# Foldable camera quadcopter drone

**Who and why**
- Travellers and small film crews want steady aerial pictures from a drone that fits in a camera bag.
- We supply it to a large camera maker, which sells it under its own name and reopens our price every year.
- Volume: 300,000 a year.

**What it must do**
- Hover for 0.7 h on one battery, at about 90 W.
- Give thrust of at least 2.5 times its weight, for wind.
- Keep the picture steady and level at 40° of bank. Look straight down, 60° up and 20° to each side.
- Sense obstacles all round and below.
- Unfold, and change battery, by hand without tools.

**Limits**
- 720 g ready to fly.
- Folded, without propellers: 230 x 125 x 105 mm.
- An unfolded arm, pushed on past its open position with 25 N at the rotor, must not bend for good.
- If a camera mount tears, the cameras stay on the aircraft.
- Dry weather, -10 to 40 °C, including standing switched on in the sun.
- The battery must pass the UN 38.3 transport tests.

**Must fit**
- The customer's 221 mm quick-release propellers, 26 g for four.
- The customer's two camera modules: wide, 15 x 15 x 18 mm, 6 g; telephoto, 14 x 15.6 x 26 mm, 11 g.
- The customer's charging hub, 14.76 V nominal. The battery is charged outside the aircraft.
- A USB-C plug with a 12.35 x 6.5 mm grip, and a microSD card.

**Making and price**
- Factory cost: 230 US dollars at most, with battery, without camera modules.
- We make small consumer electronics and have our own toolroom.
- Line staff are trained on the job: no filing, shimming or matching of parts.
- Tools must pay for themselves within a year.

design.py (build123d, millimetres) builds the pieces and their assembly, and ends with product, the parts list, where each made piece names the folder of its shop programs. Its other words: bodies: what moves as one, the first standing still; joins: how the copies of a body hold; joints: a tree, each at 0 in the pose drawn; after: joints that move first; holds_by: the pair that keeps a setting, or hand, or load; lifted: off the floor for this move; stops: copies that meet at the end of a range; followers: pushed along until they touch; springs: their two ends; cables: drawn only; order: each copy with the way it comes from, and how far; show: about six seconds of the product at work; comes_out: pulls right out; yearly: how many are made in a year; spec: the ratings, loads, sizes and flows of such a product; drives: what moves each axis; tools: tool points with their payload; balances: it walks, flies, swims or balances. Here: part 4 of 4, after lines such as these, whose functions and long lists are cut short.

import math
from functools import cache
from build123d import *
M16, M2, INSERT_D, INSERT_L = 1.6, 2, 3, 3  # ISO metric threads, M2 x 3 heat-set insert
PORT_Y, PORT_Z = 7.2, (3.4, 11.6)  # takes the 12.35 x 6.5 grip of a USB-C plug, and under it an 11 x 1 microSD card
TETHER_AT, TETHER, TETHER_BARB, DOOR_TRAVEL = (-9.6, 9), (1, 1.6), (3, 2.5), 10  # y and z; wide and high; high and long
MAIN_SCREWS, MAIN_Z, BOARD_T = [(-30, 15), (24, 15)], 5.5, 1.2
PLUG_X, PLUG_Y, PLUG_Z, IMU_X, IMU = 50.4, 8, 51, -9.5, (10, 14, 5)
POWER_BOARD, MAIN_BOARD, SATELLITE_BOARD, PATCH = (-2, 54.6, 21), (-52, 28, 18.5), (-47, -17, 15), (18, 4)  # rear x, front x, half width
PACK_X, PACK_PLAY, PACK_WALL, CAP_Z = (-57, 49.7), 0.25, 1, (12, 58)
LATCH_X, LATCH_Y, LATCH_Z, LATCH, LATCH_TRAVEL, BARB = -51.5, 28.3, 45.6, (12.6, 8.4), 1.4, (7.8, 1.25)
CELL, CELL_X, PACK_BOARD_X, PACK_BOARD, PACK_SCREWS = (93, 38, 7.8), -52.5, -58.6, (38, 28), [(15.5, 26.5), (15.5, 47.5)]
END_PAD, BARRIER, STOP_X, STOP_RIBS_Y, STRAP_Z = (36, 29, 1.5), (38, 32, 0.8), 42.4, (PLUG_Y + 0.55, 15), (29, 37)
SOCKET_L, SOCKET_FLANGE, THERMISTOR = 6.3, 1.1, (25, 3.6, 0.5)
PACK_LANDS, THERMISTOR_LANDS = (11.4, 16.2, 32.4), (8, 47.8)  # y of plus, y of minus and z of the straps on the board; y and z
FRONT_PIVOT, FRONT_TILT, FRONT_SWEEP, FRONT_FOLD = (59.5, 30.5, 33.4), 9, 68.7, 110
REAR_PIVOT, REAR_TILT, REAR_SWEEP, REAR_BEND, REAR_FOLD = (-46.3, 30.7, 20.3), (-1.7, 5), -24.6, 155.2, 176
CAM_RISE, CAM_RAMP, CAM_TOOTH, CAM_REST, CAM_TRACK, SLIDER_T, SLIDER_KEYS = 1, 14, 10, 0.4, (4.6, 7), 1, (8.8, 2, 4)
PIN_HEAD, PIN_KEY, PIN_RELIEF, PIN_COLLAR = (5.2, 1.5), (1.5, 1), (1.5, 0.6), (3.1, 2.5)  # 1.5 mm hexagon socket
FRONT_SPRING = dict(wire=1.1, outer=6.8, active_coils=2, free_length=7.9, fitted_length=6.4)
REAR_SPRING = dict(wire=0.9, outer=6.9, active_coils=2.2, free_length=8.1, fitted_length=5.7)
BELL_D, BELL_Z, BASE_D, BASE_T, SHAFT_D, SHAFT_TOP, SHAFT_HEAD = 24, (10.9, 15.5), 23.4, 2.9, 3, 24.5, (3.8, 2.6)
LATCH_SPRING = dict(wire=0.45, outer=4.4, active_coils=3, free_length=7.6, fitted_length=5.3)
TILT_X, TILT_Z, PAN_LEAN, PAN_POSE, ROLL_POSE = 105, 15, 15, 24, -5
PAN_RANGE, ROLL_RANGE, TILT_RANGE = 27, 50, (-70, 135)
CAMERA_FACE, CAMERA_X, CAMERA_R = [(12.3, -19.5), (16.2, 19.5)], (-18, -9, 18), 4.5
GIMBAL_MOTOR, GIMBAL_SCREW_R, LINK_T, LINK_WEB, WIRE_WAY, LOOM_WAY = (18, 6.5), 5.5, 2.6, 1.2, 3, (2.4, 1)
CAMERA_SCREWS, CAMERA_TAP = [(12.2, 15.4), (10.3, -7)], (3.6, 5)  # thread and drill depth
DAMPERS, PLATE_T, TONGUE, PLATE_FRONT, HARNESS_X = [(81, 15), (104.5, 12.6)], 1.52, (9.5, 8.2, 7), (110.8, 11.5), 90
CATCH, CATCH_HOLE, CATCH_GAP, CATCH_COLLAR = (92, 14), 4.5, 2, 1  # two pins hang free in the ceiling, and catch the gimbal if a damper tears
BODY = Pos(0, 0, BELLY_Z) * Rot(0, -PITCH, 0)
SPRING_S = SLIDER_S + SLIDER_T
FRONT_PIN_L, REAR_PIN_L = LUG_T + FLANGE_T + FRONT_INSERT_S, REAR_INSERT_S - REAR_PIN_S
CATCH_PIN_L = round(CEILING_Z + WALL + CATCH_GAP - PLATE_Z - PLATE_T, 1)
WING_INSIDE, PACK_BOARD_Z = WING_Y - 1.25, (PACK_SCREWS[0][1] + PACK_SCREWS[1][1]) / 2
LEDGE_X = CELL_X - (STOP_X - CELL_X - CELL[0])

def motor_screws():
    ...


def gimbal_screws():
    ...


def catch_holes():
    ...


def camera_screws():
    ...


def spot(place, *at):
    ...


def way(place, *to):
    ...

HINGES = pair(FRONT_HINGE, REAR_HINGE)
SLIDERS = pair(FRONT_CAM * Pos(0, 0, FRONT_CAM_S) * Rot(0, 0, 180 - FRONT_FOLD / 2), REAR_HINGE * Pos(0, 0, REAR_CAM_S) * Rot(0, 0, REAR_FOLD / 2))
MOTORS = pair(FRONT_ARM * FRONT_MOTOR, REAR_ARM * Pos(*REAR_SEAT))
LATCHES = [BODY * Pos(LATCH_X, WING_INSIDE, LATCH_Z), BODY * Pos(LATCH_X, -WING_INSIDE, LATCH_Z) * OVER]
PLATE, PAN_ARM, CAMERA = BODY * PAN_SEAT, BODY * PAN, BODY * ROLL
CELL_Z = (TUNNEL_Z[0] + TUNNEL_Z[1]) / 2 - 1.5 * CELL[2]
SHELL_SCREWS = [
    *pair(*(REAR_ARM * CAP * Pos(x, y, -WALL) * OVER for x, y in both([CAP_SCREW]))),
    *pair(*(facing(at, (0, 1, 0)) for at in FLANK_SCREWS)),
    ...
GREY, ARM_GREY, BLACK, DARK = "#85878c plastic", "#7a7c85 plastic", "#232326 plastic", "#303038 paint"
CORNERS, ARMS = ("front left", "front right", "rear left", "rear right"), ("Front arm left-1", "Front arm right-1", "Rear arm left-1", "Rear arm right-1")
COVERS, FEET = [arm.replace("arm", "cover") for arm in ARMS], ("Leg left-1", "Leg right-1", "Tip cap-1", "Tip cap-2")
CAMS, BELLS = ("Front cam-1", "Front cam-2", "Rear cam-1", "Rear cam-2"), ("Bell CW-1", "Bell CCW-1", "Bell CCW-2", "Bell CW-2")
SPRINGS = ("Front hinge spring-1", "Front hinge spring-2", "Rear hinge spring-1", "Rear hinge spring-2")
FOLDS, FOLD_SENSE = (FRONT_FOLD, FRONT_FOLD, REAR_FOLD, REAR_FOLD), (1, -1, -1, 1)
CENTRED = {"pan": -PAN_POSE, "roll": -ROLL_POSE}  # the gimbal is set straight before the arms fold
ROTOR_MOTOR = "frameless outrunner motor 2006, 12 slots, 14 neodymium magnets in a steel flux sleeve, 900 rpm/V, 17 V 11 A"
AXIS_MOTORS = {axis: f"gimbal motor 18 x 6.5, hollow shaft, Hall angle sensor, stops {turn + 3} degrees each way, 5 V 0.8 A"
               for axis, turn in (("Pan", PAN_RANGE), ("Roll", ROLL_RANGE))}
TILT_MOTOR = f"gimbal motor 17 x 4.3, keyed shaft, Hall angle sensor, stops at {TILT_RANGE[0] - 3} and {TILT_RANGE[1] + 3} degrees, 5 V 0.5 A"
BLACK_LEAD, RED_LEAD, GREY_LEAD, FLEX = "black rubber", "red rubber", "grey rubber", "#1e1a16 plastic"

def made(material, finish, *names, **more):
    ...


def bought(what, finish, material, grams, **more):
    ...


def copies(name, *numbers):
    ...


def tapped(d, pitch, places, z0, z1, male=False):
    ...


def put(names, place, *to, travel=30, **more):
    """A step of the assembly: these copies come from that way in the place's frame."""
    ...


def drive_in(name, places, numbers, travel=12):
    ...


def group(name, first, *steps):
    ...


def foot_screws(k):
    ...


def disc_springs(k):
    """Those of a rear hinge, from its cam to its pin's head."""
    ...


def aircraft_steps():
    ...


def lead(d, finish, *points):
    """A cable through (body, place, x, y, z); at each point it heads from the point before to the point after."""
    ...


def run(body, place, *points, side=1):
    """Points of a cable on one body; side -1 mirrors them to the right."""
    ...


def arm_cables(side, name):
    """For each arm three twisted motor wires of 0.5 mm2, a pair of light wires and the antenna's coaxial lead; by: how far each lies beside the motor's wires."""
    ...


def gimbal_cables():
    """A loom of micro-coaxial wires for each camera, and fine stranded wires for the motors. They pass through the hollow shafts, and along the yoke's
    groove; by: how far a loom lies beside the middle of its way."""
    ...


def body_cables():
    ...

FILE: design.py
def pack_cables():
    """Insulated flat straps: from cell to cell under the rear foam, and from the cells round the barrier's edge to their board. From there plus and minus
    run face to face along the cells' side to the socket, so that their fields cancel at the compass."""
    on, board, end = lambda *points: run("battery", Pos(0, 0, 0), *points), PACK_BOARD_X + BOARD_T, CELL_X + CELL[0]
    cell = lambda k, y: (CELL_X, y, CELL_Z + k * CELL[2])
    level, side, socket, (plus, minus, land) = sum(STRAP_Z) / 2, -CELL[1] / 2 - 0.25, PACK_X[1] - 3.5, PACK_LANDS
    face, behind, edge = CELL_X - 0.2, LEDGE_X - 0.5, BARRIER[0] / 2 + 0.5
    around = lambda z: [(behind, edge - 2, z), (LEDGE_X, edge, z), (face - 0.5, edge, z)]
    strip = lambda y, z: [(behind, y + 1.5, z), (LEDGE_X, y - 0.25, z), *((x, y, z) for x in (CELL_X + 2, CELL_X + 6, end - 4, STOP_X)),
                          (socket - 1, y + 3, level), (socket - 1, -7, level)]
    return [
        *(lead(0.4, "nickel", *on(cell(k, y), (face, y, CELL_Z + (k + 0.5) * CELL[2]), cell(k + 1, y))) for k, y in enumerate((-8, 8, -8))),
        *(lead(0.4, finish, *on((board, y, z), *around(over), (face, edge - 2, over), cell(k, to)))
          for finish, y, z, over, k, to in ((RED_LEAD, plus, land, 44, 3, 8), (BLACK_LEAD, minus, land, land, 0, 8),
                                            *((GREY_LEAD, 17, *[PACK_BOARD_Z + 2.4 * k] * 2, k, 14) for k in range(3)))),
        lead(0.4, RED_LEAD, *on((board, -plus, land), *strip(side, level), (socket, -4.8, 39), (socket, -4.8, PLUG_Z - 3))),
        lead(0.4, BLACK_LEAD, *on((board, -minus, land), *strip(side - 0.42, level), (socket + 1, -3, 39), (socket + 1, 4.8, PLUG_Z - 3))),
        lead(0.3, FLEX, *on((board, -17, 41), *strip(side, 41)[:-2], (STOP_X + 1.5, side, level + 3), (socket - 2, -7, level + 3), (socket - 1, 0, PLUG_Z - 3))),
        lead(0.3, GREY_LEAD, *on((board, *THERMISTOR_LANDS), *around(45), (CELL_X + 3, -side, 36), (CELL_X + 25 - THERMISTOR[0] / 2, -side, CELL_Z + CELL[2]))),
    ]


product = {
    "name": "Folding camera quadcopter",
    "yearly": 300000,
    "balances": True,
    "pieces": {
        **made("PC-ABS", GREY, "Top shell", "Bottom shell", "Nose cap", "Bezel"),
        **made("PC-ABS", ARM_GREY, "Tip cap", "Leg left", "Leg right"),
        **made("PA6-GF30", GREY, "Middle frame"),
        **made("PC-ABS", BLACK, "Nose liner", "Pod cap"),
        **made("PC-ABS V0", GREY, "Battery case", "Battery cap"),
        **made("PA6-GF30", ARM_GREY, *(name[:-2] for name in (*ARMS, *COVERS))),
        **made("acetal (POM)", ARM_GREY, "Latch"),
        **made("TPE", GREY, "Power key"),
        **made("TPE", "#4a4b50 plastic", "Port door"),
        **made("PC", "#5a5558 plastic", "Light lens"),
        **made("PC", "clear", "Light guide"),
        **made("silicone", "black rubber", "Damper"),
        **made("rubber EPDM", "black rubber", "Skid pad"),
        **made("foam", "black rubber", "Vent filter"),
        **made("stainless steel 420", "stainless steel", "Front cam", "Rear cam", "Sliding cam", "Motor shaft"),
        **{name: made(f"stainless steel {grade}", "stainless steel", name, threads=tapped(M2, 0.4, [(0, 0)], -length - PIN_RELIEF[1], 0.2 - length - INSERT_L, True))[name]
           for name, grade, length in (("Front pin", 420, FRONT_PIN_L), ("Rear pin", 304, REAR_PIN_L), ("Catch pin", 304, CATCH_PIN_L))},
        **made("steel DC01", "zinc steel", "Balance weight"),
        **made("PC V0", BLACK, "Cell barrier"),
        **made("stainless steel 303", "stainless steel", "Trunnion"),
        **made("spring steel", "blackened steel", "Front hinge spring", "Rear hinge spring", "Propeller spring", "Latch spring"),
        **made("aluminium A380", DARK, "Bell CW", "Bell CCW", "Pan arm", "Yoke", "Camera back"),
        **made("aluminium A380", DARK, "Motor base", threads=tapped(M2, 0.4, motor_screws(), 0, BASE_T)),
        **made("aluminium A380", DARK, "Camera housing",
               threads=[{"male": False, "d": M16, "pitch": 0.35, "from": [CAMERA_X[1], y, z], "to": [CAMERA_X[1] + CAMERA_TAP[0], y, z]} for y, z in camera_screws()]),
        **made("aluminium A380", "aluminium", "Heat sink"),
        **made("aluminium 5052-H32", "black anodised aluminium", "Gimbal plate", threads=tapped(M2, 0.4, catch_holes(), PLATE_T, -CATCH_COLLAR)),
        **made("FR4", "#1b1b1d plastic", "Main board", "Power board", "Satellite board", "Battery board", "Light board"),
        "Stator": bought(ROTOR_MOTOR, "copper", "electrical steel M270-35A", 12),
        "Magnet ring": bought(ROTOR_MOTOR, DARK, "steel", 6.4),
        **{f"{axis} stator": bought(motor, "black paint", "aluminium", 4, threads=tapped(M16, 0.35, gimbal_screws(), 0, 2.9)) for axis, motor in AXIS_MOTORS.items()},
        **{f"{axis} rotor": bought(motor, "black paint", "aluminium", 3, threads=tapped(M16, 0.35, gimbal_screws(), GIMBAL_MOTOR[1], GIMBAL_MOTOR[1] - 3))
           for axis, motor in AXIS_MOTORS.items()},
        "Tilt stator": bought(TILT_MOTOR, "black paint", "aluminium", 2.5),
        "Tilt rotor": bought(TILT_MOTOR, "steel", "steel", 2),
        **{f"Motor bearing {part}": {"bought": "BEARING 683"} for part in ("outer", "inner")},
        **{f"Idler bearing {part}": {"bought": "BEARING 684"} for part in ("outer", "inner")},
        "Shaft clip": {"bought": "DIN6799 1.9"},
        "Insert": {"bought": "INSERT M2x3"},
        "Hinge shim": bought("PTFE washer M6, 6.4 x 12 x 0.5", "black plastic", "PTFE", 0.09),
        "Disc spring": bought("disc spring DIN 2093, 6 x 3.2 x 0.3, 119 N", "blackened steel", "spring steel", 0.05),
        # The machine screws and the pins carry a patch of thread lock, and the cams and thrust discs are greased
        **{name: {"bought": what, "finish": "blackened steel"}
           for name, what in (("Motor screw", "ISO7045 M2x4"), ("Gimbal screw", "ISO7045 M1.6x3"), ("Camera screw", "ISO7045 M1.6x4"), ("Plate screw", "ISO7045 M1.6x4"),
                              ("Short screw", "TAPPING 1.7x4.5"), ("Shell screw", "TAPPING 1.7x5"), ("Liner screw", "TAPPING 1.7x6"), ("Board screw", "TAPPING 1.7x10"))},
        "Fisheye camera": bought("fisheye camera module, 200 degrees, MIPI, 3.3 V 0.2 W", "#101014 plastic", "glass", 1.5),
        "Ground sensor": bought("downward stereo camera and infrared range module with landing light, 3.3 V 0.8 W", "#101014 plastic", "PC", 5),
        "Tele camera": bought("camera module 48 MP, 1/1.3 inch, 70 mm equivalent f/2.8, with inertial sensor, 3.3 V 0.7 W", "#101014 plastic", "PC", 11),
        "Wide camera": bought("camera module 48 MP, 1/1.3 inch, 24 mm equivalent f/1.7, 3.3 V 0.7 W", "#101014 plastic", "PC", 6),
        "Upper glass": bought("coated cover glass 0.7 mm, 26 x 15", "clear", "glass", 0.6),
        "Lower glass": bought("coated cover glass 0.7 mm, 22 x 15", "clear", "glass", 0.5),
        "Processor": bought("vision processor module with stacked memory and its own regulators, BGA 15 x 15, 3.3 V 4 W", "black plastic", "epoxy", 0.9),
        "Radio module": bought("shielded radio module 2.4 and 5.8 GHz with crystal, amplifiers, filters and antenna switches, 15 x 15, 5 V 2 W", "nickel", "FR4", 1),
        "Gap pad": bought("thermal gap pad 15 x 15 x 1, 6 W/mK", "blue rubber", "silicone", 0.6),
        "Blower": bought("blower fan 24 x 22 x 6.5, 5 V 0.6 W", "black plastic", "PBT-GF30", 5),
        "Inertial module": bought("inertial module with ballast and barometer, 3.3 V 0.05 W", "steel", "steel", 5),
        "Inertial mount": bought("adhesive damping foam 10 x 14 x 1.5", "black rubber", "foam", 0.05),
        "Patch antenna": bought("ceramic GNSS patch antenna 18 x 18 x 4", "#d8cdb4 plastic", "ceramic", 6),
        "Antenna": bought("printed dipole antenna 2.4 and 5.8 GHz, 24 x 3.4, with coaxial lead", "black plastic", "FR4", 0.5),
        "Battery plug": bought("blade battery plug, 6 ways, 2 x 2 blades for 50 A", "black plastic", "PA6", 2.5),
        "Battery socket": bought("blade battery socket, 6 ways, 2 x 2 blades for 50 A", "black plastic", "PA6", 2),
        "Cell": bought("lithium-ion pouch cell 783893, 3.69 V 4241 mAh, 12 C", "aluminium", "lithium-ion", 56),
        "Rear cell pad": bought("adhesive foam pad 25 x 20 x 3", "black rubber", "foam", 0.15),
        "Front cell pad": bought("adhesive foam pad 20 x 20 x 2.5", "black rubber", "foam", 0.1),
        "End cell pad": bought("adhesive foam pad 36 x 29 x 1.5", "black rubber", "foam", 0.15),
        "Thermistor": bought("film thermistor NTC 10k, 25 x 3.6 x 0.5, with leads", "#c98a2b plastic", "PET", 0.05),
        "Short cable bush": bought("slit silicone sleeve 2.5 x 3, 1.5 long", "black rubber", "silicone", 0.01),
        "Long cable bush": bought("slit silicone sleeve 2.5 x 3, 2.6 long", "black rubber", "silicone", 0.01),
        "Yoke bush": bought("slit silicone sleeve 2.2 x 2.8, 3.8 long", "black rubber", "silicone", 0.01),
        "Cable liner": bought("slit silicone sleeve 2.2 x 3, 9.6 long", "black rubber", "silicone", 0.03),
    },
    "bodies": {
        "body": ["Middle frame-1"],
        **{f"{CORNERS[k]} arm": [ARMS[k], COVERS[k], FEET[k], SPRINGS[k], *foot_screws(k),
                                 *(f"{name}-{k + 1}" for name in ("Antenna", "Light lens", "Light board", "Motor base", "Stator")),
                                 *copies("Motor bearing outer", 2 * k + 1, 2 * k + 2), *copies("Motor screw", 3 * k + 1, 3 * k + 2, 3 * k + 3),
                                 *([f"Rear pin-{k - 1}", f"Insert-{k + 1}", *disc_springs(k)] if k > 1 else [])] for k in range(4)},
        **{f"{CORNERS[k]} cam": [f"Sliding cam-{k + 1}"] for k in range(4)},
        **{f"{CORNERS[k]} bell": [BELLS[k], *(f"{name}-{k + 1}" for name in ("Magnet ring", "Motor shaft", "Propeller spring", "Shaft clip")),
                                  *copies("Motor bearing inner", 2 * k + 1, 2 * k + 2)] for k in range(4)},
        "pan arm": ["Pan arm-1", "Pan rotor-1", "Roll stator-1", "Short cable bush-2", *copies("Long cable bush", 1, 2), *copies("Gimbal screw", *range(1, 7))],
        "yoke": ["Yoke-1", "Roll rotor-1", "Tilt stator-1", "Idler bearing outer-1", "Short cable bush-3", "Yoke bush-1", *copies("Pod cap", 1, 2),
                 *copies("Gimbal screw", 7, 8, 9)],
        "camera": ["Camera housing-1", "Camera back-1", "Tilt rotor-1", "Trunnion-1", "Cable liner-1", "Idler bearing inner-1", "Upper glass-1",
                   "Lower glass-1", "Tele camera-1", "Wide camera-1", *copies("Balance weight", 1, 2), *copies("Camera screw", 1, 2, 3, 4)],
        "battery": ["Battery case-1", "Battery cap-1", "Battery socket-1", "Battery board-1", "Power key-1", "Light guide-1", *copies("Cell", 1, 2, 3, 4),
                    *copies("Rear cell pad", 1, 2), *copies("Front cell pad", 1, 2), *copies("End cell pad", 1, 2), *copies("Cell barrier", 1, 2),
                    "Thermistor-1", *copies("Latch spring", 1, 2), *copies("Shell screw", *range(25, 29))],
        "left latch": ["Latch-1"],
        "right latch": ["Latch-2"],
        "door": ["Port door-1"],
    },
    "joins": [
        # The inserts are set with heat. A motor's ground shaft is a light push in its bearings, between the bell's nose and the clip
        *(join for k, n in enumerate(range(1, 5)) for join in (
            [f"Bezel-{n}", "Nose cap-1" if k < 2 else "Middle frame-1", "glue"], [f"Fisheye camera-{n}", f"Bezel-{n}", "glue"], [COVERS[k], ARMS[k], "weld"],
            [f"Insert-{n}", "Middle frame-1" if k < 2 else ARMS[k], "press"],
            [f"Antenna-{n}", FEET[k] if k < 2 else ARMS[k], "glue"], [f"Light lens-{n}", FEET[k], "glue"], [f"Light board-{n}", f"Light lens-{n}", "glue"],
            [f"Stator-{n}", f"Motor base-{n}", "glue"], [f"Magnet ring-{n}", BELLS[k], "glue"], [f"Motor shaft-{n}", BELLS[k], "press"],
            [f"Shaft clip-{n}", f"Motor shaft-{n}", "snap"],
            *([f"Motor bearing outer-{j}", f"Motor base-{n}", "press"] for j in (2 * n - 1, 2 * n)),
            *([f"Motor bearing inner-{j}", f"Motor shaft-{n}", "press"] for j in (2 * n - 1, 2 * n)))),
        *([name, "Bottom shell-1", "glue"] for name in ("Skid pad-1", "Skid pad-2", "Vent filter-1", "Vent filter-2")),
        *([name, "Middle frame-1", "glue"] for name in ("Antenna-5", "Antenna-6", "Inertial mount-1")),
        ["Inertial module-1", "Inertial mount-1", "glue"], ["Ground sensor-1", "Main board-1", "glue"],
        ["Gap pad-1", "Processor-1", "glue"], ["Gap pad-2", "Radio module-1", "glue"],  # only tacky, and squeezed by the heat sink
        ["Processor-1", "Main board-1", "solder"], ["Radio module-1", "Main board-1", "solder"],
        ["Battery plug-1", "Power board-1", "solder"], ["Patch antenna-1", "Satellite board-1", "solder"],
        *([name, "Camera housing-1", "glue"] for name in ("Upper glass-1", "Lower glass-1", "Tele camera-1", "Wide camera-1")),
        ["Tilt rotor-1", "Camera housing-1", "glue"], ["Trunnion-1", "Camera housing-1", "glue"], ["Idler bearing inner-1", "Trunnion-1", "glue"],  # retaining compound
        ["Balance weight-1", "Camera back-1", "glue"], ["Balance weight-2", "Balance weight-1", "glue"],
        ["Cable liner-1", "Trunnion-1", "glue"], ["Yoke bush-1", "Yoke-1", "glue"], ["Long cable bush-1", "Roll stator-1", "glue"], ["Long cable bush-2", "Pan arm-1", "glue"],
        *([f"Short cable bush-{n}", name, "glue"] for n, name in enumerate(("Pan stator-1", "Pan rotor-1", "Roll rotor-1"), 1)),
        ["Idler bearing outer-1", "Yoke-1", "press"],
        *([name, "Yoke-1", "glue"] for name in ("Tilt stator-1", "Pod cap-1", "Pod cap-2")),
        *([f"Damper-{n}", other, "snap"] for n in range(1, 5) for other in ("Gimbal plate-1", "Nose liner-1")),
        ["Battery cap-1", "Battery case-1", "weld"], ["Battery socket-1", "Battery case-1", "glue"], ["Power key-1", "Battery cap-1", "glue"],
        ["Light guide-1", "Battery cap-1", "glue"], ["Cell barrier-1", "Battery case-1", "glue"], ["End cell pad-1", "Cell-2", "glue"], ["Thermistor-1", "Cell-2", "glue"],
        ["End cell pad-2", "Cell-2", "glue"], ["Cell barrier-2", "Battery cap-1", "glue"],
        *([f"Cell-{n}", f"Cell-{n + 1}", "glue"] for n in (1, 2, 3)),
        *([f"{end} cell pad-{n}", cell, "glue"] for end in ("Rear", "Front") for n, cell in ((1, "Cell-1"), (2, "Cell-4"))),
        *([f"{end} cell pad-1", "Battery case-1", "glue"] for end in ("Rear", "Front")),  # silicone, injected beside the pads once the cells are in
    ],
    "joints": [
        *({"name": f"{CORNERS[k]} fold", "type": "hinge", "on": "body", "moves": f"{CORNERS[k]} arm", "at": spot(HINGES[k]),
           "axis": way(HINGES[k], 0, 0, FOLD_SENSE[k]), "range": [0, FOLDS[k]],
           "holds_by": [f"Sliding cam-{k + 1}", CAMS[k]], "lifted": True, "after": {**CENTRED, **({f"{CORNERS[k + 2]} fold": REAR_FOLD} if k < 2 else {})}}
          for k in range(4)),
        *({"name": f"{CORNERS[k]} detent", "type": "slide", "on": f"{CORNERS[k]} arm", "moves": f"{CORNERS[k]} cam", "at": spot(SLIDERS[k]),
           "axis": way(SLIDERS[k], 0, 0, 1), "range": [0, CAM_RISE - CAM_REST]} for k in range(4)),
        *({"name": f"{CORNERS[k]} rotor", "type": "hinge", "on": f"{CORNERS[k]} arm", "moves": f"{CORNERS[k]} bell", "at": spot(MOTORS[k]),
           "axis": way(MOTORS[k], 0, 0, 1)} for k in range(4)),
        # The gimbal's hard stops lie inside its bought motors, 3 degrees beyond these ranges; screw pattern, lug and key fix their zeros
        {"name": "pan", "type": "hinge", "on": "body", "moves": "pan arm", "at": spot(PLATE), "axis": way(PLATE, 0, 0, 1),
         "range": [-PAN_RANGE - PAN_POSE, PAN_RANGE - PAN_POSE]},
        {"name": "roll", "type": "hinge", "on": "pan arm", "moves": "yoke", "at": spot(CAMERA), "axis": way(CAMERA, 1, 0, 0),
         "range": [-ROLL_RANGE - ROLL_POSE, ROLL_RANGE - ROLL_POSE]},
        {"name": "tilt", "type": "hinge", "on": "yoke", "moves": "camera", "at": spot(CAMERA), "axis": way(CAMERA, 0, 1, 0), "range": list(TILT_RANGE)},
        *({"name": f"{name} release", "type": "slide", "on": "battery", "moves": f"{name} latch", "at": spot(place), "axis": way(place, 0, -1, 0),
           "range": [0, LATCH_TRAVEL]} for name, place in zip(("left", "right"), LATCHES)),
        {"name": "port door", "type": "slide", "on": "body", "moves": "door", "at": spot(BODY, MAIN_BOARD[0], 0, sum(PORT_Z) / 2), "axis": way(BODY, -1, 0, 0),
         "range": [0, DOOR_TRAVEL], "holds_by": ["Port door-1", "Bottom shell-1"]},
        {"name": "battery slide", "type": "slide", "on": "body", "moves": "battery", "at": spot(BODY, 0, 0, 37), "axis": way(BODY, -1, 0, 0), "range": [0, 115],
         "comes_out": True,
         "after": {"left release": LATCH_TRAVEL, "right release": LATCH_TRAVEL}, "holds_by": ["Latch-1", "Middle frame-1"]},  # both latches hold
    ],
    "stops": [
        *({"joint": f"{CORNERS[k]} fold", "at": at, "between": [ARMS[k], "Middle frame-1" if k < 2 else CAMS[k]]} for k in range(4) for at in (0, FOLDS[k])),
        {"joint": "port door", "at": DOOR_TRAVEL, "between": ["Port door-1", "Bottom shell-1"]},
    ],
    "followers": [{"joint": f"{CORNERS[k]} detent", "between": [f"Sliding cam-{k + 1}", CAMS[k]], "toward": -1} for k in range(4)],
    "springs": [
        *({"copy": SPRINGS[k], "from": [f"{CORNERS[k]} cam", spot(SLIDERS[k], 0, 0, SPRING_S)],
           "to": [f"{CORNERS[k]} arm", spot(SLIDERS[k], 0, 0, SPRING_S + (FRONT_SPRING if k < 2 else REAR_SPRING)["fitted_length"])]} for k in range(4)),
        *({"copy": f"Latch spring-{n}", "from": [f"{name} latch", spot(BODY, LATCH_X, side * (LATCH_Y - 1), LATCH_Z)],
           "to": ["battery", spot(BODY, LATCH_X, side * (LATCH_Y - 1 - LATCH_SPRING["fitted_length"]), LATCH_Z)]}
          for n, name, side in ((1, "left", 1), (2, "right", -1))),
    ],
    "drives": [
        # 0.0106 N m/A. Rated at 4.7 A, which leaves 6 W in windings of 0.27 ohm under the propeller; hover takes 0.035 N m at the front
        *({"joint": f"{CORNERS[k]} rotor", "by": [f"Stator-{k + 1}", f"Magnet ring-{k + 1}"], "rated": 0.05, "peak": 0.115, "speed": 54000} for k in range(4)),
        # About 0.005 N m per root watt from the 18 mm motors and 0.003 from the tilt motor; they peak at 4 W and 2.5 W
        *({"joint": axis.lower(), "by": [f"{axis} stator-1", f"{axis} rotor-1"], "rated": rated, "peak": 2 * rated, "speed": 100}
          for axis, rated in (("Pan", 0.005), ("Roll", 0.005), ("Tilt", 0.0025))),
    ],
    "tools": [{"on": "Camera housing-1", "at": spot(CAMERA, CAMERA_X[2], 0, 0), "payload_kg": 0}],
    # Rails: VBAT 14.76 V from four cells through the battery board's 40 A fuse and its two switches, all in the plus lead, and the blade socket and plug,
    #   to the power board: 6 A in hover, 25 A at full thrust. Minus is never broken; the pack's gauge talks by a serial line behind 1k resistors.
    #   The battery board also watches each cell, and their temperature by a thermistor on a cell; the pack goes in one way up only, and is charged in a hub.
    #   VSYS 14.76 V behind a 2 A fuse, by the link cable to the main board;
    #   there 5 V 3 A (gimbal drivers, radio, blower) and 3.3 V 3 A (processor, controller, memory, cameras, sensors).
    # Rotor motors: each a PAC5527 with six 35 A transistors on the power board and a command line of its own, 11 A peak, sensorless, by the wires in its arm;
    #   the same chip switches the arm's light.
    # Gimbal motors: each an STSPIN233 (1.3 A) on the main board and a timer of its own, 0.8 A peak on three 0.3 A contacts a phase; their Hall angle sensors
    #   go to the flight controller; all by the gimbal's drive wires. The head's inertial sensor: a SPI bus of its own, in the tele camera's loom.
    # Cameras: each has its own socket, lanes, control bus, clock and reset on the vision processor; four lanes for tele and wide, one for each of the others.
    # Footage: a microSD card or the board's flash, read out through the processor's USB port. Inertial module: SPI. Satellite board: serial and I2C.
    # Blower: a transistor on 5 V. Antennas: the radio module, by coaxial leads.
    # There are no brakes and no wired stop: the battery's key wakes the pack and opens its switches, and the remote control stops the motors.
    "cables": [*arm_cables(1, "left"), *arm_cables(-1, "right"), *gimbal_cables(), *body_cables(), *pack_cables()],
    "order": [
        group("aircraft", "Middle frame-1", *aircraft_steps()),
        group("cells", "Cell-1", *(put(f"Cell-{n}", BODY) for n in (2, 3, 4)), put(["Rear cell pad-1", "Front cell pad-1"], BODY, 0, 0, -1),
              put(["Rear cell pad-2", "Front cell pad-2"], BODY), put("End cell pad-1", BODY, 1, 0, 0), put("End cell pad-2", BODY, -1, 0, 0),
              put("Thermistor-1", BODY, 0, 1, 0)),
        group("cap", "Battery cap-1", put(["Power key-1", "Light guide-1"], BODY, 1, 0, 0), put("Battery board-1", BODY, 1, 0, 0),
              *drive_in("Shell screw", SHELL_SCREWS, range(25, 29)), put("Cell barrier-2", BODY, 1, 0, 0),
              *({"put": [f"{name}-{n}"], "path": [way(BODY, 0, -3.4 * side, 0), way(BODY, 25, 0, 0)]} for n, side in ((1, 1), (2, -1))
                for name in ("Latch", "Latch spring"))),
        group("battery", "Battery case-1", put("Cell barrier-1", BODY, -1, 0, 0, travel=110), put("@cells", BODY, -1, 0, 0, travel=110),
              put("Battery socket-1", BODY, 1, 0, 0), put("@cap", BODY, -1, 0, 0)),
        {"put": ["@battery"]},
        put("@aircraft", BODY, 1, 0, 0, travel=120, aside={f"Latch-{n}": way(place, 0, -LATCH_TRAVEL, 0) for n, place in enumerate(LATCHES, 1)}),
    ],
    "show": [
        {"move": CENTRED, "seconds": 0.6},
        {"move": {**{f"{corner} rotor": 1440 * sense for corner, sense in zip(CORNERS, (-1, 1, 1, -1))}, "tilt": 90, "pan": -20 - PAN_POSE}, "seconds": 1.5,
         "steady": True},
        {"move": {**{f"{corner} rotor": 2880 * sense for corner, sense in zip(CORNERS, (-1, 1, 1, -1))}, "tilt": -30, "pan": 20 - PAN_POSE, "roll": 25},
         "seconds": 1.5, "steady": True},
        {"move": {"tilt": 0, **CENTRED, "rear left fold": REAR_FOLD, "rear right fold": REAR_FOLD}, "seconds": 1.3},
        {"move": {"front left fold": FRONT_FOLD, "front right fold": FRONT_FOLD}, "seconds": 1.1},
    ],
    "spec": {"size": [259, 326, 106], "grams": 694, "volts": 14.76, "watts": 90,
             "run_hours": 0.7},
}
